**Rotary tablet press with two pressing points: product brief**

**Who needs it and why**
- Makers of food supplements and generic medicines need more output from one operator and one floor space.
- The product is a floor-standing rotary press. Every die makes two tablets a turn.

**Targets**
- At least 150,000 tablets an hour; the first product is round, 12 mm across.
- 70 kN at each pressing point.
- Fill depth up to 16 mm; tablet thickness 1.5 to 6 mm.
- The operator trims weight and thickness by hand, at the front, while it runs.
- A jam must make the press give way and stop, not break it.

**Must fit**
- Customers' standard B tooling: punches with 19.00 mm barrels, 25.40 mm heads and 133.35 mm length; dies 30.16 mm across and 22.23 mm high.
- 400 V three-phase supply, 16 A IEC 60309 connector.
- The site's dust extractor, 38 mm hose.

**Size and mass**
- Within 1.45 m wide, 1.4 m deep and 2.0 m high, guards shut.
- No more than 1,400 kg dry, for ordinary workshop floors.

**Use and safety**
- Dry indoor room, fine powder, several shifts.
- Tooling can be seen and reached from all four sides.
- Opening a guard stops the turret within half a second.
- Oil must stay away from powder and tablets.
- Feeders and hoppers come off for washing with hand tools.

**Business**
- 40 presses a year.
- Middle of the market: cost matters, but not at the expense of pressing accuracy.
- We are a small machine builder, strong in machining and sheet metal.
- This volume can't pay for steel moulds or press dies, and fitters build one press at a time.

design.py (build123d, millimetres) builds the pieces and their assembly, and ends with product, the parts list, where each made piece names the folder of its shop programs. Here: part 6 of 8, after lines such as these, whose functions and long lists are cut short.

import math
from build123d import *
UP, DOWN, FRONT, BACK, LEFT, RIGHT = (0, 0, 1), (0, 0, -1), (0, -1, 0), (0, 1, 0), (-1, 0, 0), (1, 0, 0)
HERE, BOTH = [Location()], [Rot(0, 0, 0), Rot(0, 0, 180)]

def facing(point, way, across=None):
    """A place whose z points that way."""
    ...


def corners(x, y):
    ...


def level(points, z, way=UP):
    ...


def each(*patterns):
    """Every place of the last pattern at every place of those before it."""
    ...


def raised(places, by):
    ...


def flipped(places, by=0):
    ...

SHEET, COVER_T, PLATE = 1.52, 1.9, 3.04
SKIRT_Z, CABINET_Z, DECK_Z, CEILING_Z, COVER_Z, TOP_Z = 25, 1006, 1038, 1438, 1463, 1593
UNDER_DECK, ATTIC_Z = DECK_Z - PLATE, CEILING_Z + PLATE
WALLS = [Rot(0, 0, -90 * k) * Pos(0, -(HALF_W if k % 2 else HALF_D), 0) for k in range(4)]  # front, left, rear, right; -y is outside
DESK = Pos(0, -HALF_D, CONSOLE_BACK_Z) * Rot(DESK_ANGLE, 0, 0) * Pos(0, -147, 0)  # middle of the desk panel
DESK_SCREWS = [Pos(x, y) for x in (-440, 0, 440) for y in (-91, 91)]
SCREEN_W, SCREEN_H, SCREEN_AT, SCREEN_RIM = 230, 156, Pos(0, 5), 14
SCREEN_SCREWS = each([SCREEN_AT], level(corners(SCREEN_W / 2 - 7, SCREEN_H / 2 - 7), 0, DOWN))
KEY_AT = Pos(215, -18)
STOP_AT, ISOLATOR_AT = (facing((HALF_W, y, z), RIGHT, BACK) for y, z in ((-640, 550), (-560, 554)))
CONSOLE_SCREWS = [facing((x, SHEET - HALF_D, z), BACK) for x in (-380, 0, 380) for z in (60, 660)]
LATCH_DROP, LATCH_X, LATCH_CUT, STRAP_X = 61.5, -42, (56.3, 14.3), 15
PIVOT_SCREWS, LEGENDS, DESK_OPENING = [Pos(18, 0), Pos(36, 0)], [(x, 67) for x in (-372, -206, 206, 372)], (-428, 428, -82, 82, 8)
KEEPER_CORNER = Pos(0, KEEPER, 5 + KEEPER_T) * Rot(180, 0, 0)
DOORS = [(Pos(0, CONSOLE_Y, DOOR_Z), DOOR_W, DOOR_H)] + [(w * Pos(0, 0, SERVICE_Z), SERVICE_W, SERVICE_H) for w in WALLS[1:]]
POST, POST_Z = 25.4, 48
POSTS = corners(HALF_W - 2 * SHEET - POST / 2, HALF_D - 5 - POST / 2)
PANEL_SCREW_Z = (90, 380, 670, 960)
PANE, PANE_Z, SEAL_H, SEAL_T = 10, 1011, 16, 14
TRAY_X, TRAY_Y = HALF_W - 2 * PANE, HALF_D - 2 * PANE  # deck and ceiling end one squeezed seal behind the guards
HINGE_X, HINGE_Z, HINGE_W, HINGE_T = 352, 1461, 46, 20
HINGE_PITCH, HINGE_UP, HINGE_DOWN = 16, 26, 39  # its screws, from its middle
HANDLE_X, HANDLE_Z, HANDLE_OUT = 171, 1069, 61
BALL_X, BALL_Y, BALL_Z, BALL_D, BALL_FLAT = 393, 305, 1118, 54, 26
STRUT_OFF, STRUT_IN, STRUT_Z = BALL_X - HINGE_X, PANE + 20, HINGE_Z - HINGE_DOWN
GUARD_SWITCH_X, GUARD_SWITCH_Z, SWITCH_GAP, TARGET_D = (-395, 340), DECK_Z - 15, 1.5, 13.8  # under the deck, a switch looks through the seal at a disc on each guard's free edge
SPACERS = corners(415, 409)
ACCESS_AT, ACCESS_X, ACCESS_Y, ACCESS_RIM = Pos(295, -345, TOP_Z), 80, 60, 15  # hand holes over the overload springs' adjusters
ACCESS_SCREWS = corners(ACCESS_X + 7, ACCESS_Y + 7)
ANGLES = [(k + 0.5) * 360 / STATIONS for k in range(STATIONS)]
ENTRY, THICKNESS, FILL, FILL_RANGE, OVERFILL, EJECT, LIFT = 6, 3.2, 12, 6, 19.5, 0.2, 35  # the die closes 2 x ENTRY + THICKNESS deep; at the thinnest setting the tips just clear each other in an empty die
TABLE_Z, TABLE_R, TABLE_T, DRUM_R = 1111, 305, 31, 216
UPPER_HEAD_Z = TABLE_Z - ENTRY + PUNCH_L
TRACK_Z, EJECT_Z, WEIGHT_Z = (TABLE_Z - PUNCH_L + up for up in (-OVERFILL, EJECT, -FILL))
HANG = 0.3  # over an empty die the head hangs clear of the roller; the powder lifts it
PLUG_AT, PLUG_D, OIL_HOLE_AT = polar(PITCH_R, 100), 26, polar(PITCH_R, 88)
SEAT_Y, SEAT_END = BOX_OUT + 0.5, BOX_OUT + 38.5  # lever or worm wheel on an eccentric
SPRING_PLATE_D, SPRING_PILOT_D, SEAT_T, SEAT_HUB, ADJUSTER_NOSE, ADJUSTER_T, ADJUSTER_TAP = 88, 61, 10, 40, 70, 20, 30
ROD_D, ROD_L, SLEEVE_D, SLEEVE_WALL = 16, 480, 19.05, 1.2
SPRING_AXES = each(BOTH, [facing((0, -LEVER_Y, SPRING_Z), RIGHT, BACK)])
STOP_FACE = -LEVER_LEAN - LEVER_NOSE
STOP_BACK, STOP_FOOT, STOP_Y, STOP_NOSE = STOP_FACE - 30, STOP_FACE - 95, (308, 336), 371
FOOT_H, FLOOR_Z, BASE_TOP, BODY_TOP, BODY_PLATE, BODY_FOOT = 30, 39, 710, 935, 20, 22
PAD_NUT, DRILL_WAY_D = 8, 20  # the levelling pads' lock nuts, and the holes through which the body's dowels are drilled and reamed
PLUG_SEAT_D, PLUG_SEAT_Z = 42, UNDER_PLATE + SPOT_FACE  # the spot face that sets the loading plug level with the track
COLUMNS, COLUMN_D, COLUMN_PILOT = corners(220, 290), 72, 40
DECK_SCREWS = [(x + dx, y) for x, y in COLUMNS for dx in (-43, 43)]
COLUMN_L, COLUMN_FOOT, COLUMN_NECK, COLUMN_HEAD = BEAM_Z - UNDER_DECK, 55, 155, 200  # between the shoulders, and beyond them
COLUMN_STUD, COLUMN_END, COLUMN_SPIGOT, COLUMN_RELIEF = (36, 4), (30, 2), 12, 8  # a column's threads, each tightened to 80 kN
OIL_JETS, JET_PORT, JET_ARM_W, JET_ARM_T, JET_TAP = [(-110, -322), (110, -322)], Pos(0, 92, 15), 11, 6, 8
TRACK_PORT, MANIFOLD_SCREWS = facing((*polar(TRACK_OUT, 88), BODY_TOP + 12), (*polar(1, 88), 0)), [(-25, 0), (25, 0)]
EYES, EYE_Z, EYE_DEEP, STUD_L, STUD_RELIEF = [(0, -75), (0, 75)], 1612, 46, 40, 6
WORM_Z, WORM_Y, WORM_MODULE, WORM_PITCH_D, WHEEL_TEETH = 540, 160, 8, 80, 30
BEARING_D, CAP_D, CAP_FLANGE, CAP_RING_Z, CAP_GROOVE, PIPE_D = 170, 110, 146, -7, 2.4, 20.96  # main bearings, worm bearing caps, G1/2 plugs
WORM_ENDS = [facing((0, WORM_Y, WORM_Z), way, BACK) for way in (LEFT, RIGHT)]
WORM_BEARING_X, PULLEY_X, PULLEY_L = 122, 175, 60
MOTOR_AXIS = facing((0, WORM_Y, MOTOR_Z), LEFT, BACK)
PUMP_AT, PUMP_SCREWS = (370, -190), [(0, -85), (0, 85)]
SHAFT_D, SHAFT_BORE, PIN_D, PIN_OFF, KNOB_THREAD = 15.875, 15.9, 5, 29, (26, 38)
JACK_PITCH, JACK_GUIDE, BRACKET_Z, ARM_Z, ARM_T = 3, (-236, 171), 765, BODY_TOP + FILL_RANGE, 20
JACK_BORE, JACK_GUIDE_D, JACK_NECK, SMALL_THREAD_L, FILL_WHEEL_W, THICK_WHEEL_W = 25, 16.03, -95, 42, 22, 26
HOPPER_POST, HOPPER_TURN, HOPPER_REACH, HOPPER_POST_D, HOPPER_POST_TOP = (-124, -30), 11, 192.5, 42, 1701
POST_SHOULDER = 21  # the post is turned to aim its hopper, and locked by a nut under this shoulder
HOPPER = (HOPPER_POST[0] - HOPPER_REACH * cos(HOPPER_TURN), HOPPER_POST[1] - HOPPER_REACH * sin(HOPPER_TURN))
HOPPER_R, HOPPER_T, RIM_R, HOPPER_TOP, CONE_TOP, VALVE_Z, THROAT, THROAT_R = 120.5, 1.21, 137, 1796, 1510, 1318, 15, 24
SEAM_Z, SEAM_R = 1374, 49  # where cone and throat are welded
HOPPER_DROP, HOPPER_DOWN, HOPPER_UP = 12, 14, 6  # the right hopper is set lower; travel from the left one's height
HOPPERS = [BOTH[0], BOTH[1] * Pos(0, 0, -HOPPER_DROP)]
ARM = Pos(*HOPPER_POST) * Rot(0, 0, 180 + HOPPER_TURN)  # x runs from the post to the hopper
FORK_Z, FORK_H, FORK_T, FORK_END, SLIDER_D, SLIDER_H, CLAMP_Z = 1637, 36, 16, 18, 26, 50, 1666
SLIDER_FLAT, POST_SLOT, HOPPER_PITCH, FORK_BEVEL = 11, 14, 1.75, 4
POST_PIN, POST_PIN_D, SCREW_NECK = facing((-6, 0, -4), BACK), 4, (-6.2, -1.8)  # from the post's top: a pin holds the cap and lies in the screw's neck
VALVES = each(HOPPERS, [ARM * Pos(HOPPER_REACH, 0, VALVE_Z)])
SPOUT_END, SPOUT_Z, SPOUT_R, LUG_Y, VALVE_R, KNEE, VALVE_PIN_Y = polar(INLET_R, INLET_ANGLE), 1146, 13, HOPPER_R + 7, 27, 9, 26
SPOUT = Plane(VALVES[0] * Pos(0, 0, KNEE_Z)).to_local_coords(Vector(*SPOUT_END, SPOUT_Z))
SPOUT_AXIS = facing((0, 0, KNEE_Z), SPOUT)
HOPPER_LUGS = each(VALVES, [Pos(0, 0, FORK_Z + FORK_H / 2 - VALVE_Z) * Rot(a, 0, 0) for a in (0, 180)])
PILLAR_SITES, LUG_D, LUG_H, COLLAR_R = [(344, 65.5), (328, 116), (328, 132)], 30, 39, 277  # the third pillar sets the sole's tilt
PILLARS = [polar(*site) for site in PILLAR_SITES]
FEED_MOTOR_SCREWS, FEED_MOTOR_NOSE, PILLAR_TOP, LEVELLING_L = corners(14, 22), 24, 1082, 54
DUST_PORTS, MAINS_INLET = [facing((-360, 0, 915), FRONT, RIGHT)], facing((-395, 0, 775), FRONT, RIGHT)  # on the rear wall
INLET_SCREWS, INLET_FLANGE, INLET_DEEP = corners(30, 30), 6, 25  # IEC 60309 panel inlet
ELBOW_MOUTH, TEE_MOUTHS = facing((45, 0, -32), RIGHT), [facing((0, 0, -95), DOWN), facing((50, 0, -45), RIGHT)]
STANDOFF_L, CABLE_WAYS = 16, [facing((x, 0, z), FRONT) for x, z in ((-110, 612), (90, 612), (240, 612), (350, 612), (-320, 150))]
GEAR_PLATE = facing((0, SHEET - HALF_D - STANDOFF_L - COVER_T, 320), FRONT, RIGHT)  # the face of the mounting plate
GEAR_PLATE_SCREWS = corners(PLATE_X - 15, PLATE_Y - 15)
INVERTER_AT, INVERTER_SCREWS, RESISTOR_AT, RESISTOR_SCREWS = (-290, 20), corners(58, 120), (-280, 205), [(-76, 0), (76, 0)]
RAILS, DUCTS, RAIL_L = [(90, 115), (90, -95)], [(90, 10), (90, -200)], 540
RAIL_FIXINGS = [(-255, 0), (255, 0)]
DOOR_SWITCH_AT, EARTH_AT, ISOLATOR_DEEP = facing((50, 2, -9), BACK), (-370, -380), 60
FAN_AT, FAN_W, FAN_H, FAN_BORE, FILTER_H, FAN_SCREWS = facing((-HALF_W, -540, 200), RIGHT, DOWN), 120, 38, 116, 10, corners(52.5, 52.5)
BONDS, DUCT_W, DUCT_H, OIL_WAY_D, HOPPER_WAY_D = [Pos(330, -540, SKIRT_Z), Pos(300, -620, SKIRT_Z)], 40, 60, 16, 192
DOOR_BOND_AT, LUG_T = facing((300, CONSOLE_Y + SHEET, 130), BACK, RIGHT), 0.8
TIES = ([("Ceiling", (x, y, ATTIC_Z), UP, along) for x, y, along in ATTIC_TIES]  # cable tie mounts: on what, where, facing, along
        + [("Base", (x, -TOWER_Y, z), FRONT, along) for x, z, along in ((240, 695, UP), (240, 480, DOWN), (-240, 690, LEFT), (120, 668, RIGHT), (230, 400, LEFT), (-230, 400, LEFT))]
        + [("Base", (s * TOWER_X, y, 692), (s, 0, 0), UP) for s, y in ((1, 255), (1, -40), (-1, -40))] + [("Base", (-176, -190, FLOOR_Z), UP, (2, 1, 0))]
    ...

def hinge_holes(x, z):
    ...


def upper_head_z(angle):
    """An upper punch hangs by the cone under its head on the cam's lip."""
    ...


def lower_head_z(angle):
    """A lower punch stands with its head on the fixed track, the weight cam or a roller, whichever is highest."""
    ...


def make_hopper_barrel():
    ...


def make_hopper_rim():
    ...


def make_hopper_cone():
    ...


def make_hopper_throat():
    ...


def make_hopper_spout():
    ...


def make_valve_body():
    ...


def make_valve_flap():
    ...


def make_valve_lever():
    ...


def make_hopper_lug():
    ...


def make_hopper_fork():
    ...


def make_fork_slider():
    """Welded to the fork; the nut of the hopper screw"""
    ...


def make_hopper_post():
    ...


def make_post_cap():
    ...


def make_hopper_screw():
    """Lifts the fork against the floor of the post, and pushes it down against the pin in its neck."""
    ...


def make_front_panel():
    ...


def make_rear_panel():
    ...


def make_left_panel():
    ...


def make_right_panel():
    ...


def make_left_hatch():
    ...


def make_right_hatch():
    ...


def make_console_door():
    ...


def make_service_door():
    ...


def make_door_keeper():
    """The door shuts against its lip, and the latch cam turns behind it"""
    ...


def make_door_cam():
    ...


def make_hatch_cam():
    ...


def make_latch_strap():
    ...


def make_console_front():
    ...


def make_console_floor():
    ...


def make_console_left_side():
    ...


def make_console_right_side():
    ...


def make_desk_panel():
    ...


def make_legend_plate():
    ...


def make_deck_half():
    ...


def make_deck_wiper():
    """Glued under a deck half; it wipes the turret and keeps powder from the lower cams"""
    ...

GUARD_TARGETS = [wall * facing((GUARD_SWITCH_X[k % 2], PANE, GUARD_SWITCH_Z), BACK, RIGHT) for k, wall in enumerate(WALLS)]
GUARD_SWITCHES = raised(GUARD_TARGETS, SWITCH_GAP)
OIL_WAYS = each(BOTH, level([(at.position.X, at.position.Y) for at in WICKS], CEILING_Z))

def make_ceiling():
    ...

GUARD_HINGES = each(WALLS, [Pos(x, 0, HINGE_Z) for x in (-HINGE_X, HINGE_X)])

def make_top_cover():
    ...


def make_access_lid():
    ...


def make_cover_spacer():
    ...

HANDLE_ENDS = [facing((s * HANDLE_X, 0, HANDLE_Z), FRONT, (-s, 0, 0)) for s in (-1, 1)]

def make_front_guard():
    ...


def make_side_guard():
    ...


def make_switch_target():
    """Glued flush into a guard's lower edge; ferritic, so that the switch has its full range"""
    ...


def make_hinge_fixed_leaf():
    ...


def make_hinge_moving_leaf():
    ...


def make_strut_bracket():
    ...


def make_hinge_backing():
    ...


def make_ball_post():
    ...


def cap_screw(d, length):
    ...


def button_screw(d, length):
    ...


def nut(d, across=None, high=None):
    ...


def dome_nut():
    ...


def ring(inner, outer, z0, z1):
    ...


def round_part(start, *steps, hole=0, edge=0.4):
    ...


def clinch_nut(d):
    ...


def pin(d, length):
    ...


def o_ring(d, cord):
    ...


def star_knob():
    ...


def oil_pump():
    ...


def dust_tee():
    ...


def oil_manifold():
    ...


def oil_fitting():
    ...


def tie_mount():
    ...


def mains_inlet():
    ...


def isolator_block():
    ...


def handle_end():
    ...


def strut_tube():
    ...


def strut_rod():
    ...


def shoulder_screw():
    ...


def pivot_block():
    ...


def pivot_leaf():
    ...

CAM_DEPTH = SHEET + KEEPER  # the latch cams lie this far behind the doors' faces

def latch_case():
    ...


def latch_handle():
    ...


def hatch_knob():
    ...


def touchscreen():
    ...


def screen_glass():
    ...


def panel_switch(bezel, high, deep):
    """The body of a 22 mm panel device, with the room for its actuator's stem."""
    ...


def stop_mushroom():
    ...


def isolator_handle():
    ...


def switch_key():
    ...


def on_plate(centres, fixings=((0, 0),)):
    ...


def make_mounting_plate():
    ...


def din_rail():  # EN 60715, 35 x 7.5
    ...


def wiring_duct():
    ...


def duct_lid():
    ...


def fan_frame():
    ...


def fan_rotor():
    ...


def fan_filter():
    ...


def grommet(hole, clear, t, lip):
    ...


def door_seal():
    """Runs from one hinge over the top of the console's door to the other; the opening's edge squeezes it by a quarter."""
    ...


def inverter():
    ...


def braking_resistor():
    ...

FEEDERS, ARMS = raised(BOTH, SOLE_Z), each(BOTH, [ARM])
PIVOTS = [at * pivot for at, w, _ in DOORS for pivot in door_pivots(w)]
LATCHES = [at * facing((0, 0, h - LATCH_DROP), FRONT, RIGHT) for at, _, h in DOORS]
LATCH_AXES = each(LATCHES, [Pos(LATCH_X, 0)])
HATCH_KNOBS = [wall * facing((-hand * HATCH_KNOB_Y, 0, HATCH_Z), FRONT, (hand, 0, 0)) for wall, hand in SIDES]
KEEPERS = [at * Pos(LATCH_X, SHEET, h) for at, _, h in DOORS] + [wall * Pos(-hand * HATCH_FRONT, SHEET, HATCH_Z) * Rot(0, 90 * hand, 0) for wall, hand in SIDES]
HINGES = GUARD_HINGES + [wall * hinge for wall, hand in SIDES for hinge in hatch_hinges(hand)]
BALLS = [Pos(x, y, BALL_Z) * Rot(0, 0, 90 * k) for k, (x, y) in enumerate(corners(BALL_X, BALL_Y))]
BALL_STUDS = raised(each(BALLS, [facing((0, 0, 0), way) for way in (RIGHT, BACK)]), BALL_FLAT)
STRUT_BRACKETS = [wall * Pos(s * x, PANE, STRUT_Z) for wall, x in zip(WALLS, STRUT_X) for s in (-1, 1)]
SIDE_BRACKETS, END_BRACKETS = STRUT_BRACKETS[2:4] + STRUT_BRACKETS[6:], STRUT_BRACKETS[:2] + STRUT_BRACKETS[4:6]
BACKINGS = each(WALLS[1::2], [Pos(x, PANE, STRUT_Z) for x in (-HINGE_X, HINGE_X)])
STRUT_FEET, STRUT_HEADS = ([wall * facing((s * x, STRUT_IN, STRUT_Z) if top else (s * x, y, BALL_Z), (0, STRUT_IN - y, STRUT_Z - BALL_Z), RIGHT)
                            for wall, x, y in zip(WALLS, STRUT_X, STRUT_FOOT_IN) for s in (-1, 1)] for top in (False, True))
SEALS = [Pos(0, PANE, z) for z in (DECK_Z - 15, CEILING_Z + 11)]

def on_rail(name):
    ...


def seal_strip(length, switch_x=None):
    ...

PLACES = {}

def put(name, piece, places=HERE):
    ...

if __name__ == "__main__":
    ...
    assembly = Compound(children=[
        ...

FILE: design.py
        *put("Dust port", dust_tee(), each(WALLS[2:3], DUST_PORTS)),  # Dust port
        *put("Dust port nut", nut(42, 52, 7), PLACES["Dust port"]),  # Dust port nut
        *put("Oil pump", oil_pump(), level([PUMP_AT], POST_Z + 4)),  # Oil pump
        *put("Oil pump screw", cap_screw(8, 25), each(PLACES["Oil pump"], level(PUMP_SCREWS, 4))),  # Oil pump screw
        *put("Oil manifold", oil_manifold(), raised(HERE, ATTIC_Z)),  # Oil manifold
        *put("Manifold screw", cap_screw(5, 25), level(MANIFOLD_SCREWS, ATTIC_Z + 20)),  # Manifold screw
        *put("Oil fitting", oil_fitting(), each(PLACES["Oil jet block"], [JET_PORT]) + each(BOTH, [TRACK_PORT])),  # Oil fitting
        *put("Hopper barrel", make_hopper_barrel(), raised(VALVES, CONE_TOP - VALVE_Z)),  # Hopper barrel
        *put("Hopper rim", make_hopper_rim(), raised(VALVES, HOPPER_TOP - PLATE - VALVE_Z)),  # Hopper rim
        *put("Hopper cone", make_hopper_cone(), raised(VALVES, SEAM_Z - VALVE_Z)),  # Hopper cone
        *put("Hopper throat", make_hopper_throat(), raised(VALVES, THROAT)),  # Hopper throat
        *put("Hopper spout", make_hopper_spout(), each(VALVES, flipped([SPOUT_AXIS], SPOUT.length))),  # Hopper spout
        *put("Valve body", make_valve_body(), VALVES),  # Valve body
        *put("Valve flap", make_valve_flap(), VALVES),  # Valve flap
        *put("Valve lever", make_valve_lever(), VALVES),  # Valve lever
        *put("Valve pin", pin(3, 12), each(VALVES, [facing((-3, VALVE_PIN_Y, 0), RIGHT)])),  # Valve pin
        *put("Flap pin", pin(3, 12), each(VALVES, [facing((-6, 0, 0), RIGHT)])),  # Flap pin
        *put("Valve ring", o_ring(7.5, 2), each(VALVES, [facing((0, 1.6 - VALVE_R, 0), FRONT)])),  # Valve ring
        *put("Hopper lug", make_hopper_lug(), HOPPER_LUGS),  # Hopper lug
        *put("Hopper lug screw", cap_screw(6, 30), each(HOPPER_LUGS, [facing((0, LUG_Y, 0), RIGHT)])),  # Hopper lug screw
        *put("Hopper fork", make_hopper_fork(), each(HOPPERS, raised([ARM], FORK_Z))),  # Hopper fork
        *put("Fork slider", make_fork_slider(), PLACES["Hopper fork"]),  # Fork slider
        *put("Hopper post", make_hopper_post(), raised(ARMS, ATTIC_Z)),  # Hopper post
        *put("Post lock nut", nut(24, 36, 12), raised(ARMS, ATTIC_Z)),  # Post lock nut
        *put("Post cap", make_post_cap(), raised(ARMS, HOPPER_POST_TOP)),  # Post cap
        *put("Hopper screw", make_hopper_screw(), raised(ARMS, HOPPER_POST_TOP)),  # Hopper screw

        *put("Post pin", pin(POST_PIN_D, 35), each(PLACES["Post cap"], raised([POST_PIN], -17.5))),  # Post pin
        *put("Hopper clamp knob", star_knob(), each(ARMS, [facing((0.04 - SLIDER_D / 2, 0, CLAMP_Z), LEFT)])),  # Hopper clamp knob
        *put("Front panel", make_front_panel(), WALLS[:1]),  # Front panel
        *put("Left panel", make_left_panel(), WALLS[1:2]),  # Left panel
        *put("Rear panel", make_rear_panel(), WALLS[2:3]),  # Rear panel
        *put("Right panel", make_right_panel(), WALLS[3:]),  # Right panel
        *put("Panel screw", button_screw(6, 12), each(WALLS[1::2], [facing((y, 0, z), FRONT) for _, y in POSTS[1:3] for z in PANEL_SCREW_Z])),  # Panel screw
        *put("Left hatch", make_left_hatch(), WALLS[1:2]),  # Left hatch
        *put("Right hatch", make_right_hatch(), WALLS[3:]),  # Right hatch
        *put("Hatch latch barrel", round_part(-20, (20, 0), (24, 6), hole=12.06), HATCH_KNOBS),  # Hatch latch barrel
        *put("Hatch knob", hatch_knob(), HATCH_KNOBS),  # Hatch knob
        *put("Hatch latch nut", nut(20, 30, 10), flipped(HATCH_KNOBS, -SHEET)),  # Hatch latch nut
        *put("Hatch cam", make_hatch_cam(), flipped(HATCH_KNOBS, -CAM_DEPTH)),  # Hatch cam
        *put("Console front", make_console_front()),  # Console front
        *put("Console floor", make_console_floor()),  # Console floor
        *put("Console left side", make_console_left_side()),  # Console left side
        *put("Console right side", make_console_right_side()),  # Console right side
        *put("Console screw", button_screw(6, 12), CONSOLE_SCREWS),  # Console screw
        *put("Console nut", clinch_nut(6), flipped(CONSOLE_SCREWS, -2 * SHEET)),  # Console nut
        *put("Console door", make_console_door(), [DOORS[0][0]]),  # Console door
        *put("Service door", make_service_door(), [at for at, _, _ in DOORS[1:]]),  # Service door
        *put("Door hinge block", pivot_block(), PIVOTS),  # Door hinge block
        *put("Door hinge leaf", pivot_leaf(), PIVOTS),  # Door hinge leaf
        *put("Door hinge screw", button_screw(4, 4), each(PIVOTS, flipped(PIVOT_SCREWS, -SHEET))),  # Door hinge screw
        *put("Door keeper", make_door_keeper(), each(KEEPERS, [KEEPER_CORNER])),  # Door keeper
        *put("Latch case", latch_case(), LATCHES),  # Latch case
        *put("Latch handle", latch_handle(), LATCH_AXES),  # Latch handle
        *put("Latch strap", make_latch_strap(), each(LATCHES, [Pos(STRAP_X, 0, -21 - SHEET)])),  # Latch strap
        *put("Strap screw", button_screw(5, 10), flipped(PLACES["Latch strap"])),  # Strap screw
        *put("Door cam", make_door_cam(), flipped(each(LATCH_AXES, [Rot(0, 0, 90)]), -CAM_DEPTH)),  # Door cam
        *put("Latch cam screw", button_screw(5, 10), flipped(LATCH_AXES + HATCH_KNOBS, -CAM_DEPTH - PLATE)),  # Latch cam screw
        *put("Desk panel", make_desk_panel(), [DESK]),  # Desk panel
        *put("Desk screw", button_screw(4, 8), each([DESK], raised(DESK_SCREWS, SHEET))),  # Desk screw
        *put("Desk nut", clinch_nut(4), each([DESK], flipped(DESK_SCREWS, -SHEET))),  # Desk nut
        *put("Legend plate", make_legend_plate(), each([DESK], level(LEGENDS, SHEET))),  # Legend plate
        *put("Touchscreen", touchscreen(), raised([DESK * SCREEN_AT], SHEET)),  # Touchscreen
        *put("Screen glass", screen_glass(), PLACES["Touchscreen"]),  # Screen glass
        *put("Screen screw", button_screw(4, 6), each([DESK], SCREEN_SCREWS)),  # Screen screw
        *put("Key switch", panel_switch(29, 12, 45), raised([DESK * KEY_AT], SHEET)),  # Key switch
        *put("Switch key", switch_key(), each(PLACES["Key switch"], [Rot(0, 0, 40)])),  # Switch key
        *put("Stop button body", panel_switch(29, 14, 50), [STOP_AT]),  # Stop button body
        *put("Stop button", stop_mushroom(), [STOP_AT]),  # Stop button
        *put("Isolator body", panel_switch(46, 6, ISOLATOR_DEEP), [ISOLATOR_AT]),  # Isolator body
        *put("Isolator block", isolator_block(), [ISOLATOR_AT]),  # Isolator block
        *put("Isolator handle", isolator_handle(), [ISOLATOR_AT]),  # Isolator handle
        *put("Switch nut", nut(22, 27, 6), flipped(PLACES["Key switch"] + [STOP_AT, ISOLATOR_AT], -SHEET)),  # Switch nut
        *put("Deck half", make_deck_half(), BOTH),  # Deck half
        *put("Deck wiper", make_deck_wiper(), raised(BOTH, UNDER_DECK)),  # Deck wiper
        *put("Deck screw", button_screw(6, 12), level(DECK_SCREWS, DECK_Z)),  # Deck screw
        *put("Ceiling", make_ceiling()),  # Ceiling
        *put("Cover spacer", make_cover_spacer(), level(SPACERS, ATTIC_Z)),  # Cover spacer
        *put("Spacer screw", button_screw(8, 16), level(SPACERS, CEILING_Z, DOWN)),  # Spacer screw
        *put("Top cover", make_top_cover()),  # Top cover
        *put("Top cover screw", button_screw(8, 16), level(SPACERS, TOP_Z)),  # Top cover screw
        *put("Access lid", make_access_lid(), each(BOTH, [ACCESS_AT])),  # Access lid
        *put("Access screw", button_screw(4, 8), each(PLACES["Access lid"], level(ACCESS_SCREWS, SHEET))),  # Access screw
        *put("Access nut", clinch_nut(4), each(PLACES["Access lid"], level(ACCESS_SCREWS, -COVER_T, DOWN))),  # Access nut
        *put("Front guard", make_front_guard(), WALLS[::2]),  # Front guard
        *put("Side guard", make_side_guard(), WALLS[1::2]),  # Side guard
        *put("Front seal", seal_strip(2 * TRAY_X - 6), each(WALLS[::2], SEALS[1:])),  # Front seal
        *put("Front sill seal", seal_strip(2 * TRAY_X - 6, GUARD_SWITCH_X[0]), each(WALLS[::2], SEALS[:1])),  # Front sill seal
        *put("Side seal", seal_strip(2 * TRAY_Y + 12), each(WALLS[1::2], SEALS[1:])),  # Side seal
        *put("Side sill seal", seal_strip(2 * TRAY_Y + 12, GUARD_SWITCH_X[1]), each(WALLS[1::2], SEALS[:1])),  # Side sill seal
        *put("Hinge fixed leaf", make_hinge_fixed_leaf(), HINGES),  # Hinge fixed leaf
        *put("Hinge moving leaf", make_hinge_moving_leaf(), HINGES),  # Hinge moving leaf
        *put("Hinge pin", pin(6, 45), each(HINGES, [facing((-22.5, -HINGE_T / 2, 0), RIGHT)])),  # Hinge pin
        *put("Hinge screw", button_screw(6, 12), each(GUARD_HINGES, raised(hinge_holes(0, HINGE_UP), COVER_T)) + each(HINGES[8:], raised(hinge_holes(0, HINGE_UP), SHEET))),  # Hinge screw
        *put("Hatch screw", button_screw(6, 12), each(HINGES[8:], raised(hinge_holes(0, -HINGE_DOWN), SHEET))),  # Hatch screw
        *put("Strut bracket", make_strut_bracket(), STRUT_BRACKETS),  # Strut bracket
        *put("Hinge backing", make_hinge_backing(), BACKINGS),  # Hinge backing
        *put("Front guard screw", button_screw(6, 25), each(END_BRACKETS, raised(hinge_holes(0, 0), 5))),  # Front guard screw
        *put("Side guard screw", button_screw(6, 25), each(BACKINGS, raised(hinge_holes(0, 0), PLATE))),  # Side guard screw
        *put("Bracket screw", button_screw(6, 22), each(SIDE_BRACKETS, raised(hinge_holes(0, 0), 5))),  # Bracket screw
        *put("Bracket washer", ring(6.4, 12, 0, 1.6), each(SIDE_BRACKETS, flipped(hinge_holes(0, 0), -PANE))),  # Bracket washer
        *put("Bracket nut", dome_nut(), raised(PLACES["Bracket washer"], 1.6)),  # Bracket nut
        *put("Handle end", handle_end(), each(WALLS, HANDLE_ENDS)),  # Handle end
        *put("Handle tube", ring(23, 26, 25 - HANDLE_X, HANDLE_X - 25), each(WALLS, [facing((0, -HANDLE_OUT, HANDLE_Z), RIGHT)])),  # Handle tube
        *put("Handle screw", button_screw(8, 20), each(WALLS, flipped(HANDLE_ENDS, -PANE))),  # Handle screw
        *put("Ball post", make_ball_post(), BALLS),  # Ball post
        *put("Ball post screw", cap_screw(10, 20), level(corners(BALL_X, BALL_Y), UNDER_DECK, DOWN)),  # Ball post screw
        *put("Strut spacer", ring(8.2, 14, 0, 10), BALL_STUDS),  # Strut spacer
        *put("Strut shoulder screw", shoulder_screw(), BALL_STUDS),  # Strut shoulder screw
        *put("Strut pin", pin(8, 20), each(STRUT_BRACKETS, [facing((-10, STRUT_IN - PANE, 0), RIGHT)])),  # Strut pin
        *put("Gas strut rod", strut_rod(), STRUT_FEET),  # Gas strut rod
        *put("Gas strut tube", strut_tube(), STRUT_HEADS),  # Gas strut tube
        *put("Guard switch", pin(12, 50), GUARD_SWITCHES),  # Guard switch
        *put("Switch target", make_switch_target(), GUARD_TARGETS),  # Switch target
        *put("Door switch", pin(12, 40), each(KEEPERS[1:], [DOOR_SWITCH_AT])),  # Door switch
        *put("Switch lock nut", nut(12, 18, 6), raised(GUARD_TARGETS, PANE + PLATE) + raised(PLACES["Door switch"], 23.4) + raised(PLACES["Overload switch"], 28.5)),  # Switch lock nut
        *put("Tie mount", tie_mount(), [facing(*tie[1:]) for tie in TIES]),  # Tie mount
        *put("Earth screw", cap_screw(6, 8), level([EARTH_AT], FLOOR_Z)),  # Earth screw
        *put("Mounting plate", make_mounting_plate(), [GEAR_PLATE]),  # Mounting plate
        *put("Standoff", ring(6, 8.7, 0, STANDOFF_L), each([GEAR_PLATE], level(GEAR_PLATE_SCREWS, -COVER_T - STANDOFF_L))),  # Standoff
        *put("Mounting plate screw", button_screw(6, 12), each([GEAR_PLATE], level(GEAR_PLATE_SCREWS, 0))),  # Mounting plate screw
        *put("DIN rail", din_rail(), each([GEAR_PLATE], on_plate(RAILS))),  # DIN rail
        *put("Wiring duct", wiring_duct(), each([GEAR_PLATE], on_plate(DUCTS))),  # Wiring duct
        *put("Duct lid", duct_lid(), PLACES["Wiring duct"]),  # Duct lid
        *put("Fan frame", fan_frame(), raised([FAN_AT], SHEET)),  # Fan frame
        *put("Fan rotor", fan_rotor(), PLACES["Fan frame"]),  # Fan rotor
        *put("Fan filter", fan_filter(), [FAN_AT]),  # Fan filter
        *put("Fan screw", cap_screw(4, 55), each([FAN_AT], level(FAN_SCREWS, -FILTER_H, DOWN))),  # Fan screw
        *put("Fan nut", nut(4), each([FAN_AT], level(FAN_SCREWS, SHEET + FAN_H))),  # Fan nut
        *put("Earth stud", round_part(0, (6, 16)), BONDS),  # Earth stud
        *put("Earth nut", nut(6), raised(BONDS, SHEET + LUG_T)),  # Earth nut
        *put("Door earth stud", round_part(0, (7.5, 0.8), (6, 12), edge=0.3), [DOOR_BOND_AT]),  # Door earth stud
        *put("Door earth nut", nut(6), raised([DOOR_BOND_AT], 0.8 + LUG_T)),  # Door earth nut
        *put("Door seal", door_seal(), PLACES["Console door"]),  # Door seal
        *put("Oil line grommet", grommet(OIL_WAY_D, 11, PLATE, 2), OIL_WAYS),  # Oil line grommet
        *put("Hopper collar", grommet(HOPPER_WAY_D, HOPPER_WAY_D - 6, PLATE, 2), each(BOTH, level([HOPPER], CEILING_Z))),  # Hopper collar
        *put("Hose cuff", round_part(-20, (42, 0), hole=30.3), each(PLACES["Dust elbow"], [ELBOW_MOUTH]) + each(PLACES["Dust port"], TEE_MOUTHS)),  # Hose cuff
        *put("Inverter", inverter(), each([GEAR_PLATE], on_plate([INVERTER_AT]))),  # Inverter
        *put("Braking resistor", braking_resistor(), each([GEAR_PLATE], on_plate([RESISTOR_AT]))),  # Braking resistor
        *put("Rail screw", button_screw(4, 6), each([GEAR_PLATE], raised(on_plate(RAILS + DUCTS, RAIL_FIXINGS) + on_plate([INVERTER_AT], INVERTER_SCREWS) + on_plate([RESISTOR_AT], RESISTOR_SCREWS), 1))),  # Rail screw
        *on_rail("Main breaker"),  # Main breaker
        *on_rail("Control breaker"),  # Control breaker
        *on_rail("Contactor"),  # Contactor
        *on_rail("Power supply"),  # Power supply
        *on_rail("Branch fuses"),  # Branch fuses
        *on_rail("Safety relay"),  # Safety relay
        *on_rail("Controller"),  # Controller
        *on_rail("Feeder drive"),  # Feeder drive
        *on_rail("Terminal strip"),  # Terminal strip
        *on_rail("Earth terminals"),  # Earth terminals
        *put("Grommet", round_part(-4, (58, -SHEET), (50, 0), (58, 2.5), hole=40), each(WALLS[:1], CABLE_WAYS)),  # Grommet
        *put("Mains inlet", mains_inlet(), [WALLS[2] * MAINS_INLET]),  # Mains inlet
        *put("Inlet screw", button_screw(5, 16), each(PLACES["Mains inlet"], level(INLET_SCREWS, INLET_FLANGE))),  # Inlet screw
        *put("Inlet nut", nut(5), each(PLACES["Mains inlet"], level(INLET_SCREWS, -SHEET, DOWN))),  # Inlet nut
    ])

    # ============================================================ pieces
    BRUSHED, POLISHED, MACHINED, PAINTED, BRONZE = "brushed stainless steel", "chrome", "steel", "grey paint", "bronze"
    MADE = {
        ("cast iron GJL-300", PAINTED): "Base, Gearbox, Gearbox lid",
        ("ductile iron GJS-600", PAINTED): "Body, Beam",
        ("ductile iron GJS-600", POLISHED): "Turret, Upper guide ring",
        ("stainless steel 420", POLISHED): "Die table",
        ("stainless steel 430", BRUSHED): "Switch target",
        ("steel DC01", MACHINED): "Bearing shim, Turret shim, Lid shim",
        ("card", "card"): "Lid gasket",  # oil-proof gasket paper
        ("cast iron", MACHINED): "Worm bearing cap, Wheel hub, Fill bracket, Turning wheel, Cam disc",
        ("steel C45", POLISHED): "Column, Lifting pillar",
        ("steel C45", MACHINED): "Grease ring",
        ("steel C45", "blackened steel"): "Wheel spacer, Motor pulley, Worm pulley, Pulley flange, Shaft washer, Jack screw, Spring adjuster, Adjusting worm, Worm spindle",
        ("structural steel S355", "blackened steel"): "Overload lever, Spring seat, Rod sleeve, Stop block",
        ("mild steel S235", "zinc steel"): "Motor plate, Corner post",
        ("galvanised steel DX51D", "zinc steel"): "Mounting plate, Belt guard, Sensor bracket, Rod rest",
        ("alloy steel 42CrMo4", MACHINED): "Main shaft, Worm shaft, Eccentric shaft, Ejection cam, Loading plug, Lead-in rail, Weight cam",
        ("alloy steel 42CrMo4", "blackened steel"): "Upper press cam, Lowering cam, Upper dwell cam, Plain dwell cam, Loading gate",
        ("bearing steel 100Cr6", MACHINED): "Pressure roller",
        ("case-hardening steel 20MnCr5", MACHINED): "Overload eccentric",
        ("tool steel S7", POLISHED): "Upper punch, Lower punch",
        ("tool steel D2", MACHINED): "Die",
        ("bronze CuSn12", BRONZE): "Worm wheel, Thrust washer, Worm bracket, Panel bush",
        ("bronze CuAl10", BRONZE): "Fill cam, Pull-down cam, Return blade, Tablet fence, Idler gear, Fill wheel, Thickness wheel", ("bronze CuAl10", POLISHED): "Feeder",
        ("stainless steel 304", BRUSHED): "Front panel, Rear panel, Left panel, Right panel, Left hatch, Right hatch, Console front, Console floor, Console left side, "
            "Console right side, Console door, Service door, Door keeper, Door cam, Hatch cam, Latch strap, Desk panel, Deck half, Ceiling, Top cover, Access lid, Beam cover, "
            "Lever hood, Nozzle band, Hinge backing, Strut bracket, Oil jet block",
        ("stainless steel 304", POLISHED): "Column collar, Handwheel, Lock knob, Ball post, Hopper fork, Fork slider, Hopper post, Post cap, Feeder pillar, Legend plate",
        ("stainless steel 303", POLISHED): "Long fill shaft, Short fill shaft, Long thickness shaft, Short thickness shaft, Dial spindle, Feeder screw",
        ("stainless steel 316L", POLISHED): "Hopper barrel, Hopper rim, Hopper cone, Hopper throat, Hopper spout, Hopper lug, Valve body, Valve flap, Valve lever",
        ("stainless steel 316L", BRUSHED): "Paddle, Paddle gear, Feeder pinion, Gear case, Gear lid, Take-off blade, Funnel, Funnel floor, Chute, Chute lid",
        ("brass C360", POLISHED): "Hopper screw, Levelling screw",
        ("aluminium 6061-T6", "aluminium"): "Cover spacer, Hinge fixed leaf, Hinge moving leaf",
        ("aluminium 5052-H32", "black paint"): "Thickness dial", ("aluminium 5052-H32", "black anodised aluminium"): "Dust band",
        ("acetal (POM)", "black plastic"): "Dust nozzle", ("acetal (POM)", "white plastic"): "Groove plough",
        ("PA6 cast", "white plastic"): "Drag plug",
        ("PTFE", "white plastic"): "Scraper",
        ("silicone", "white plastic"): "Deck wiper, Gear lid gasket",
        ("polycarbonate", "clear"): "Front guard, Side guard",
        ("spring steel", "blackened steel"): "Overload spring",
    }
    STANDARD = {
        "ISO4035 M16x1.5 A2": "Levelling lock nut", "ISO7380 M4x22 A2 with thread lock": "Plough screw, Return blade screw", "ISO7380 M4x25 A2": "Gear case screw", "ISO2338 6x12": "Idler pin",
        "ISO4762 M5x20 A2": "Oil jet screw, Nozzle screw", "ISO4762 M5x25": "Manifold screw",
        "ISO4762 M6x8": "Earth screw", "ISO4035 M12x1": "Switch lock nut, Sensor nut, Gate switch nut", "ISO4762 M5x30 with thread lock": "Lowering cam screw", "ISO4762 M6x16": "Gate screw", "ISO4762 M6x30 A2": "Hopper lug screw",
        "ISO4762 M6x40 with thread lock": "Pull-down cam screw", "ISO7380 M4x6 A2 with thread lock": "Dust band screw", "ISO7380 M5x6 A2 with thread lock": "Rod rest screw",
        "ISO4035 M16": "Pad lock nut", "ISO4035 M24x3 A2": "Post lock nut", "ORING 16x2": "Paddle ring",
        "ISO4762 M8x55 with thread lock": "Worm bracket screw", "ISO4762 M6x65 with thread lock": "Bevel box screw",
        "ISO4762 M8x25 with thread lock": "Lid screw, Cap screw, Upper cam screw, Track screw, Fill cam screw, Oil pump screw", "ISO4762 M10x20": "Ball post screw", "ISO4762 M10x25 with thread lock": "Shaft screw",
        "ISO4762 M12x70 with thread lock": "Turret screw", "ISO4762 M10x35 with thread lock": "Post screw, Rim screw",
        "ISO4762 M10x40 with thread lock": "Motor screw, Stop block screw, Fill bracket screw", "ISO4762 M12x40 with thread lock": "Gearbox screw, Cam disc screw",
        "ISO4762 M16x45": "Body screw", "ISO7380 M4x4 A2 with thread lock": "Door hinge screw", "ISO7380 M4x6 A2": "Screen screw, Rail screw",
        "ISO7380 M4x8 A2 with thread lock": "Dial screw, Gear lid screw, Blade screw, Fence screw, Desk screw, Access screw", "ISO7380 M4x10 A2": "Band screw",
        "ISO7380 M5x16 A2 with thread lock": "Inlet screw", "ISO2338 4x35": "Post pin",
        "ISO7380 M5x8 A2 with thread lock": "Paddle screw", "ISO7380 M5x10 A2 with thread lock": "Beam cover screw, Strap screw, Latch cam screw, Sensor bracket screw", "ISO7380 M5x12 A2 with thread lock": "Feeder motor screw, Chute screw",
        "ISO7380 M6x12 A2 with thread lock": "Panel screw, Console screw, Deck screw, Hinge screw, Hatch screw, Mounting plate screw, Belt guard screw", "ISO7380 M6x22 A2": "Bracket screw",
        "ISO7380 M6x25 A2": "Front guard screw, Side guard screw", "ISO7380 M8x16 A2": "Spacer screw, Top cover screw", "ISO7380 M8x20 A2": "Handle screw",
        "ISO4026 M8x8 with thread lock": "Hub set screw", "ISO4032 M5": "Chute nut, Inlet nut", "ISO4032 M10": "Motor nut", "ISO4032 M16": "Spring lock nut",
        "ISO4032 M16 with thread lock": "Motor plate nut, Jack nut, Sleeve nut", "ISO4032 M30x2 with thread lock": "Column nut", "ISO4035 M24x1.5": "Panel bush nut", "ISO4035 M20x1.5": "Hatch latch nut",
        "ISO7089 M6": "Bracket washer", "ISO7089 M30": "Column washer", "DIN1587 M6": "Bracket nut", "CLINCH M4": "Dial nut, Desk nut, Access nut", "CLINCH M6": "Console nut", "STANDOFF M6x16": "Standoff",
        "ROD M16x480": "Spring rod", "ISO2338 3x12": "Valve pin, Flap pin", "ISO2338 3x14": "Pinion pin", "ISO2338 5x24": "Cross pin", "ISO2338 6x45": "Hinge pin", "ISO2338 8x20": "Strut pin",
        "ISO2338 16x90": "Weight cam guide", "BEARING 6316": "Lid bearing inner, Lid bearing outer", "BEARING 6214": "Top bearing inner, Top bearing outer",
        "ORING 7.5x2": "Valve ring", "ROD M16x76": "Motor stud",
        "ISO4762 M4x55": "Fan screw", "ISO4032 M4": "Fan nut", "STUD M6x16": "Earth stud", "ISO4032 M6": "Earth nut, Door earth nut",
        "ISO2338 6x20": "Rail dowel, Fill cam dowel", "ISO2338 6x30": "Pull-down cam dowel", "ISO4762 M6x16 with thread lock": "Ledge screw", "ISO2338 10x32": "Gearbox dowel", "ISO2338 12x40": "Body dowel", "ISO2338 12x70": "Turret dowel",
    }
    RUBBER, BLACK, GREY, RED = "black rubber", "black plastic", "light grey plastic", "#e5381c plastic"
    UNITS = {  # what is bought: its pieces, each with finish and grams
        "levelling pad 110 mm, rubber sole, M16 with hexagon": [("Levelling pad", RUBBER, 700)],
        "eye bolt DIN 580 M24": [("Lifting eye", POLISHED, 870)],
        "solid bronze bush with graphite plugs 35x41x30": [("Inner eccentric bush", BRONZE, 80)],
        "solid bronze bush with graphite plugs 65x75x40": [("Outer eccentric bush", BRONZE, 320)],
        "needle roller bearing NK 35/30, 35x45x30": [("Inner needle bearing", MACHINED, 115)],
        "needle roller bearing NK 65/35, 65x78x35": [("Outer needle bearing", MACHINED, 310)],
        "V-ring seal VA-170 NBR": [("Thrust bearing seal", RUBBER, 45)],
        "disc spring 120x76x3, 5.4 high when free": [("Turret spring", "blackened steel", 160)],
        "support washer DIN 988 S 70x90x3.5": [("Top bearing washer", MACHINED, 69)],
        "food-grade polymer plain bush 12x14x7": [("Paddle bush", "white plastic", 0.4)],
        "food-grade polymer plain bush 14x16x7": [("Pinion bush", "white plastic", 0.5)],
        "round wool felt wick 5 mm, 25 long": [("Oil wick", "white felt", 0.2)],
        "hardened dowel pin ISO 8734 16x45": [("Thickness stop pin", MACHINED, 70)],
        "breather filler plug G1/2": [("Breather plug", "brass", 60)],
        "oil sight glass G1/2": [("Sight glass", "brass", 30)],
        "magnetic drain plug G1/2": [("Drain plug", "zinc steel", 60)],
        "taper roller bearing 30316, 80x170x42.5": [("Foot bearing cone", MACHINED, 1400), ("Foot bearing cup", MACHINED, 2800)],
        "taper roller bearing 30308, 40x90x25.25": [("Worm bearing cone", MACHINED, 220), ("Worm bearing cup", MACHINED, 520)],
        "thrust ball bearing 51126, 130x170x30": [("Thrust bearing upper", MACHINED, 850), ("Thrust bearing lower", MACHINED, 850)],
        "cylindrical roller bearing NU2210, 50x90x23": [("Roller bearing inner", MACHINED, 190), ("Roller bearing outer", MACHINED, 380)],
        "radial shaft seal 80x100x10 NBR": [("Main shaft seal", RUBBER, 50)],
        "radial shaft seal 40x62x8 NBR": [("Worm shaft seal", RUBBER, 22)],
        "punch scraper seal 19x26x5": [("Punch seal", RUBBER, 2)],
        "endless polyurethane rubber tension band 10x4, 90 Shore A, 510 across when free": [("Drag plug band", RUBBER, 80)],  # 135 N: each plug drags its punch with 7.5 N
        "three-phase motor IEC 112M B3, 400 V 4 kW 1440 rpm": [("Motor case", "#3d5f86 paint", 37000), ("Motor shaft", MACHINED, 2000)],
        "timing belt HTD 1040-8M-30": [("Drive belt", RUBBER, 170)],
        "parallel key DIN 6885 A 22x14x70": [("Wheel key", MACHINED, 158)],
        "parallel key DIN 6885 A 22x14x110": [("Turret key", MACHINED, 255)],
        "parallel key DIN 6885 AB 18x11x36": [("Eccentric key", MACHINED, 53)],
        "parallel key DIN 6885 A 10x8x45": [("Worm shaft key", MACHINED, 27)],
        "parallel key DIN 6885 A 8x7x45": [("Motor key", MACHINED, 19)],
        "parallel key DIN 6885 A 4x4x16": [("Handwheel key", MACHINED, 2)],
        "shaft lock nut KMK15 with locking insert, M75x2": [("Turret nut", MACHINED, 290)],
        "die lock screw M10x25, cone point": [("Die lock screw", "blackened steel", 12)],
        "inductive proximity switch M12x1, 24 V, 4 mm range": [("Overload switch", "brass", 25)],
        "inductive speed sensor M12x1, 24 V, 2 mm range": [("Turret sensor", "brass", 25)],
        "inductive safety interlock switch M12x1, 24 V, 4 mm range, four wires for series connection": [("Guard switch", "brass", 25)],
        "short inductive safety interlock switch M12x1, 24 V, 4 mm range, four wires for series connection": [("Door switch", "brass", 20)],
        "stainless inductive safety interlock switch M12x1, 24 V, 4 mm range, four wires for series connection": [("Gate switch", BRUSHED, 25)],
        "self-adhesive cable tie mount 25x25": [("Tie mount", "white plastic", 1.3)],
        "metering oil manifold, four outlets for 4 mm tube": [("Oil manifold", "aluminium", 170)],
        "push-in fitting M6 for 4 mm tube": [("Oil fitting", "brass", 8)],
        "bevel gearbox 2:1, 56 mm cube, hollow shafts 5/8 in": [("Bevel box case", "aluminium", 450), ("Bevel box input", MACHINED, 150), ("Bevel box output", MACHINED, 70)],
        "DC worm gear motor 24 V 40 W, 120 rpm, 2 N m": [("Feeder motor case", "aluminium", 1100), ("Feeder motor shaft", MACHINED, 60)],
        "swivel hose elbow 32 mm, M30x1.5": [("Dust elbow", BLACK, 45)],
        "bulkhead hose tee 38 to 2 x 32 mm, M42x1.5": [("Dust port", BLACK, 90)],
        "bulkhead nut M42x1.5": [("Dust port nut", BLACK, 8)],
        "automatic lubrication pump 24 V 18 W with 2 litre tank": [("Oil pump", GREY, 2600)],
        "star knob 42 mm with stud M8x32": [("Hopper clamp knob", BLACK, 35)],
        "quarter-turn latch M20x1.5 with star knob": [("Hatch latch barrel", BLACK, 35), ("Hatch knob", BLACK, 50)],
        "concealed stainless torque hinge 10 N m, weld-on": [("Door hinge block", BRUSHED, 75), ("Door hinge leaf", BRUSHED, 30)],
        "flush lever latch with lock, 123x37": [("Latch case", POLISHED, 190), ("Latch handle", POLISHED, 75)],
        "tubular handle, 342 mm centres": [("Handle end", RED, 60), ("Handle tube", "black paint", 90)],
        "soft hollow silicone sponge D seal 16x14, 884 long": [("Front seal", "white plastic", 45)],
        "soft hollow silicone sponge D seal 16x14, 872 long": [("Side seal", "white plastic", 45)],
        "soft hollow silicone sponge D seal 16x14, 884 long, punched": [("Front sill seal", "white plastic", 45)],
        "soft hollow silicone sponge D seal 16x14, 872 long, punched": [("Side sill seal", "white plastic", 45)],
        "gas strut 150 N, 8/19, 365 long, stroke 100, eye ends": [("Gas strut rod", POLISHED, 75), ("Gas strut tube", "aluminium", 190)],
        "stainless spacer 8.2x14x10": [("Strut spacer", POLISHED, 8)],
        "shoulder screw ISO 7379 8x20 M6": [("Strut shoulder screw", POLISHED, 15)],
        "colour touchscreen 7 in, 24 V 7 W": [("Touchscreen", "dark grey plastic", 750), ("Screen glass", "white plastic", 50)],
        "key switch 22 mm, 24 V": [("Key switch", POLISHED, 70), ("Switch key", POLISHED, 25)],
        "emergency stop button 22 mm, latching, two NC contacts": [("Stop button body", POLISHED, 70), ("Stop button", RED, 20)],
        "isolator contact block 400 V 25 A, 3-pole with earth terminal": [("Isolator block", GREY, 130)],
        "lockable rotary handle, 22 mm mounting": [("Isolator body", POLISHED, 90), ("Isolator handle", "#8c1f24 plastic", 35)],
        "panel nut M22x1.5": [("Switch nut", BLACK, 3)],
        "DIN rail 35x7.5, 540 long": [("DIN rail", "zinc steel", 190)],
        "slotted wiring duct 40x60, 540 long": [("Wiring duct", GREY, 130)],
        "snap-on lid for a wiring duct 40 wide, 540 long": [("Duct lid", GREY, 50)],
        "axial fan 120x120x38 on an external-rotor DC motor, 24 V 6 W, 3000 rpm, 180 m3/h": [("Fan frame", BLACK, 190), ("Fan rotor", BLACK, 80)],
        "finger guard with filter mat for a 120 mm fan": [("Fan filter", BLACK, 60)],
        "self-adhesive EPDM sponge strip 10x4, 1800 long": [("Door seal", RUBBER, 15)],
        "rubber grommet for a 16 mm hole": [("Oil line grommet", RUBBER, 1.5)],
        "rubber grommet for a 20 mm hole": [("Gate cable grommet", RUBBER, 2)],
        "rubber edge channel for 3 mm sheet, 603 long": [("Hopper collar", RUBBER, 20)],
        "rubber cuff for a 32 mm suction hose": [("Hose cuff", RUBBER, 14)],
        "NBR rubber O-ring seal 104.5x3": [("Cap ring", RUBBER, 3)],
        "frequency inverter 400 V 4 kW with line filter, overload trip, brake chopper and two-channel safe torque off": [("Inverter", "dark grey plastic", 3000)],
        "aluminium-housed braking resistor 75 ohm 200 W": [("Braking resistor", "aluminium", 300)],
        "circuit breaker 3-pole 400 V C16": [("Main breaker", GREY, 350)],
        "circuit breaker 2-pole 400 V C6": [("Control breaker", GREY, 240)],
        "contactor 400 V 12 A, coil 24 V, with mirror contact": [("Contactor", GREY, 480)],
        "power supply 400 V to 24 V 240 W": [("Power supply", "aluminium", 1000)],
        "fuse block 24 V, three branches of 4 A": [("Branch fuses", GREY, 110)],
        "safety relay 24 V with two-channel stop input, two clocked switch chains, monitored reset and timed outputs": [("Safety relay", "yellow plastic", 350)],
        "programmable controller 24 V, 14 inputs, 10 outputs": [("Controller", "dark grey plastic", 450)],
        "DC motor speed controller 24 V 5 A": [("Feeder drive", GREY, 200)],
        "terminal strip, 20 ways 4 mm2, with two bridging combs": [("Terminal strip", GREY, 300)],
        "earth terminals, 8 ways 4 mm2": [("Earth terminals", "green plastic", 150)],
        "weld stud ISO 13918 PT M6x12 A2": [("Door earth stud", BRUSHED, 3)],
        "rubber grommet for a 50 mm hole": [("Grommet", RUBBER, 10)],
        "mains inlet IEC 60309, 400 V 16 A 3P+E, for panels, with covered terminals and cable clamp": [("Mains inlet", RED, 130)],
    }

    def thread(male, d, pitch, z0, z1, places=HERE):
        return [{"male": male, "d": d, "pitch": pitch, "from": (at * Pos(0, 0, z0)).position, "to": (at * Pos(0, 0, z1)).position} for at in places]

    JACK_END = BRACKET_Z - FILL_RANGE - ARM_Z
    THREADS = {
        "Levelling pad": thread(True, 16, 2, FOOT_H - PAD_NUT - 2, FOOT_H + 30),
        "Motor stud": thread(True, 16, 2, 0, 76),
        "Lifting eye": thread(True, 24, 3, 0, -36),
        "Breather plug, Sight glass, Drain plug": thread(True, PIPE_D, 1.814, 0, -11),
        "Motor shaft": thread(False, 10, 1.5, PULLEY_X + PULLEY_L - 0.5, PULLEY_X + PULLEY_L - 24),
        "Turret nut": thread(False, 75, 2, 0, 13),
        "Die lock screw": thread(True, 10, 1.5, 0, -21),
        "Overload switch, Guard switch, Gate switch, Door switch, Turret sensor": thread(True, 12, 1, 0, 40),
        "Oil fitting": thread(True, 6, 1, 0, -6), "Door earth stud": thread(True, 6, 1, 1, 12), "Dust elbow": thread(True, 30, 1.5, 2, 15),
        "Grease nipple, Thrust bearing nipple": thread(True, 10, 1, 0, -6),
        "Feeder motor case": thread(False, 5, 0.8, 0, -12, level(FEED_MOTOR_SCREWS, 0)),
        "Dust port": thread(True, 42, 1.5, -SHEET, 10), "Dust port nut": thread(False, 42, 1.5, 0, 7),
        "Hopper clamp knob": thread(True, 8, 1.25, 32, 0),
        "Hatch latch barrel": thread(True, 20, 1.5, 0, -20),
        "Hatch knob, Latch handle": thread(False, 5, 0.8, -CAM_DEPTH - 3, -CAM_DEPTH + 9),
        "Latch case": thread(False, 5, 0.8, -21, -10, [Pos(STRAP_X, 0)]),
        "Door hinge leaf": thread(False, 4, 0.7, 0, 2.8, PIVOT_SCREWS),
        "Handle end": thread(False, 8, 1.25, 0, 14),
        "Strut shoulder screw": thread(True, 6, 1, 0, -11),
        "Touchscreen": thread(False, 4, 0.7, 0, 5, level(corners(SCREEN_W / 2 - 7, SCREEN_H / 2 - 7), 0)),
        "Key switch, Stop button body, Isolator body": thread(True, 22, 1.5, 0, -14), "Switch nut": thread(False, 22, 1.5, 0, 6),
        "Body": thread(False, *COLUMN_STUD, -14, -62, level(COLUMNS, UNDER_DECK)) + thread(False, 12, 1.75, 0, -BODY_PLATE, each(BOTH, level(PILLARS, BODY_TOP)))
            + thread(False, 30, 1.5, PLUG_SEAT_Z - BODY_TOP, 0, each(BOTH, level([PLUG_AT], BODY_TOP))),

        "Column": thread(True, *COLUMN_STUD, -COLUMN_RELIEF - COLUMN_SPIGOT, -COLUMN_FOOT) + thread(True, *COLUMN_END, COLUMN_L + COLUMN_NECK + COLUMN_RELIEF, COLUMN_L + COLUMN_HEAD),
        "Loading plug": thread(True, 30, 1.5, 3, BODY_TOP - PLUG_SEAT_Z - 1),
        "Beam": thread(False, 24, 3, 0, -45, each(BOTH, level([HOPPER_POST, EYES[0]], CEILING_Z))),
        "Lifting pillar": thread(True, 24, 3, -STUD_RELIEF, -STUD_L), "Hopper post": thread(True, 24, 3, POST_SHOULDER - STUD_RELIEF, -STUD_L),
        "Feeder pillar": thread(True, 12, 1.75, -3, -18) + thread(False, 16, 1.5, PILLAR_TOP - BODY_TOP, PILLAR_TOP - BODY_TOP - 29),
        "Levelling screw": thread(True, 16, 1.5, -19, -LEVELLING_L) + thread(False, 10, 1.5, 0, -16),
        "Feeder screw": thread(True, 10, 1.5, -LUG_H + 5, -LUG_H - 13),
        "Long fill shaft, Short fill shaft, Long thickness shaft, Short thickness shaft": thread(True, 10, 1.5, *KNOB_THREAD),
        "Lock knob": thread(False, 10, 1.5, 0, 18),
        "Jack screw": thread(True, 24, JACK_PITCH, JACK_NECK - 2 * JACK_PITCH, JACK_END), "Fill wheel": thread(False, 24, JACK_PITCH, -23.95, 23.95),
        "Eccentric shaft, Overload eccentric": thread(False, 10, 1, SEAT_END, SEAT_END - 12), "Dial spindle": thread(True, 10, 1, 0, -9),
        "Stop block": thread(False, ROD_D, 2, STOP_FACE, STOP_BACK, SPRING_AXES[:1]), "Spring adjuster": thread(False, ROD_D, 2, -ADJUSTER_NOSE, ADJUSTER_TAP - ADJUSTER_NOSE),
        "Hopper screw": thread(True, 12, HOPPER_PITCH, SCREW_NECK[0], FORK_Z - HOPPER_DOWN - HOPPER_POST_TOP), "Fork slider": thread(False, 12, HOPPER_PITCH, 0, SLIDER_H),
    }
    pieces = {name: {"folder": name.lower().replace(" ", "_").replace("-", "_"), "material": material, "finish": finish}
              for (material, finish), names in MADE.items() for name in names.split(", ")}
    pieces |= {name: {"bought": size} | ({"finish": BRUSHED} if " A2" in size or size.startswith("DIN1587") else {}) for size, names in STANDARD.items() for name in names.split(", ")}
    pieces |= {name: {"bought": unit, "finish": finish, "grams": grams} | ({"material": "rubber"} if "rubber" in finish and grams < 500 else {})
               for unit, parts in UNITS.items() for name, finish, grams in parts}
    pieces |= {name: {"bought": "grease nipple DIN 71412 A M10x1", "finish": "zinc steel", "grams": 8} for name in ("Grease nipple", "Thrust bearing nipple")}
    for name in ("Front seal", "Side seal", "Front sill seal", "Side sill seal"):
        pieces[name]["material"] = "silicone rubber"
    pieces["Oil wick"]["material"] = "felt"
    pieces["Door hinge block"]["material"] = pieces["Door earth stud"]["material"] = "stainless steel 304"
    for names, threads in THREADS.items():
        for name in names.split(", "):
            pieces[name]["threads"] = threads

    # ============================================================ bodies, joints and drives
    def every(names, k=0, shares=1):
        """The copies of these pieces, or the k-th of so many equal shares of each. A copy's own name stands for itself."""
        found = []
        for name in names.split(", "):
            count = len(PLACES.get(name, "")) // shares
            found += [f"{name}-{k * count + i + 1}" for i in range(count)] if name in PLACES else [name]
        return found

    def place(copy):
        name, _, number = copy.rpartition("-")
        return PLACES[name][int(number) - 1]

    def way(at, local=UP):
        return [round(v, 6) + 0 for v in (at * Pos(*local)).position - at.position]

    bodies, joints, joins, stops, couples, followers, loops = {"frame": []}, [], [], [], [], [], []

    def joint(name, kind, copies, at, span=None, on="frame", axis=UP, **words):
        bodies[name] = copies
        joints.append({"name": name, "type": kind, "on": on, "moves": name, "at": at.position, "axis": way(at, axis), **({"range": span} if span else {}), **words})

    def join(how, these, those):
        """Each of these to its own of those, in equal shares."""
        these, those = every(these), every(those)
        joins.extend([copy, those[k * len(those) // len(these)], how] for k, copy in enumerate(these))

    def stop(name, at, *between):
        stops.append({"joint": name, "at": at, "between": between})

    def couple(follows, drive, ratio, *between, **words):
        couples.append({"follows": follows, "drive": drive, "ratio": ratio, "between": between, **words})

    joint("turret", "hinge", every("Turret, Die table, Upper guide ring, Turret screw, Turret dowel, Main shaft, Worm wheel, Wheel hub, Rim screw, Wheel key, Wheel spacer, "
                                   "Turret key, Turret nut, Turret spring, Foot bearing cone, Lid bearing inner, Thrust bearing upper, Thrust bearing seal, Top bearing washer, "
                                   "Top bearing inner, Die, Die lock screw, Punch seal, Drag plug, Drag plug band, Dust band, Dust band screw"), Pos(0, 0, TABLE_Z), axis=DOWN)
    joint("worm", "hinge", every("Worm shaft, Worm bearing cone, Worm shaft key, Worm pulley, Turning wheel, Shaft washer-1, Shaft washer-2, Shaft screw-1, Shaft screw-2"), WORM_ENDS[0])
    joint("motor", "hinge", every("Motor shaft, Motor key, Motor pulley, Pulley flange, Shaft washer-3, Shaft screw-3"), MOTOR_AXIS)
    couple("worm", "turret", WHEEL_TEETH, "Worm shaft-1", "Worm wheel-1")
    couples.append({"follows": "motor", "drive": "worm", "between": ["Motor pulley-1", "Worm pulley-1"], "belt": "Drive belt-1"})
    for n, angle in enumerate(ANGLES, 1):
        upper, lower, high, low = f"Upper punch-{n}", f"Lower punch-{n}", upper_head_z(angle), lower_head_z(angle)
        joint(f"upper punch {n}", "slide", [upper], place(upper), [UPPER_HEAD_Z - HANG - high, UPPER_HEAD_Z + LIFT - high], "turret", DOWN)
        joint(f"lower punch {n}", "slide", [lower], place(lower), [TRACK_Z - low, EJECT_Z - low], "turret")
        # the heads also meet the upper rollers, lowering cams, fill cams and pull-down cams
        followers.append({"joint": f"upper punch {n}", "between": [upper] + every("Upper press cam, Upper dwell cam, Plain dwell cam, Loading gate"), "toward": -1})
        followers.append({"joint": f"lower punch {n}", "between": [lower] + every("Ejection cam, Loading plug, Weight cam, Lead-in rail, Pressure roller-3, Pressure roller-4"), "toward": -1})
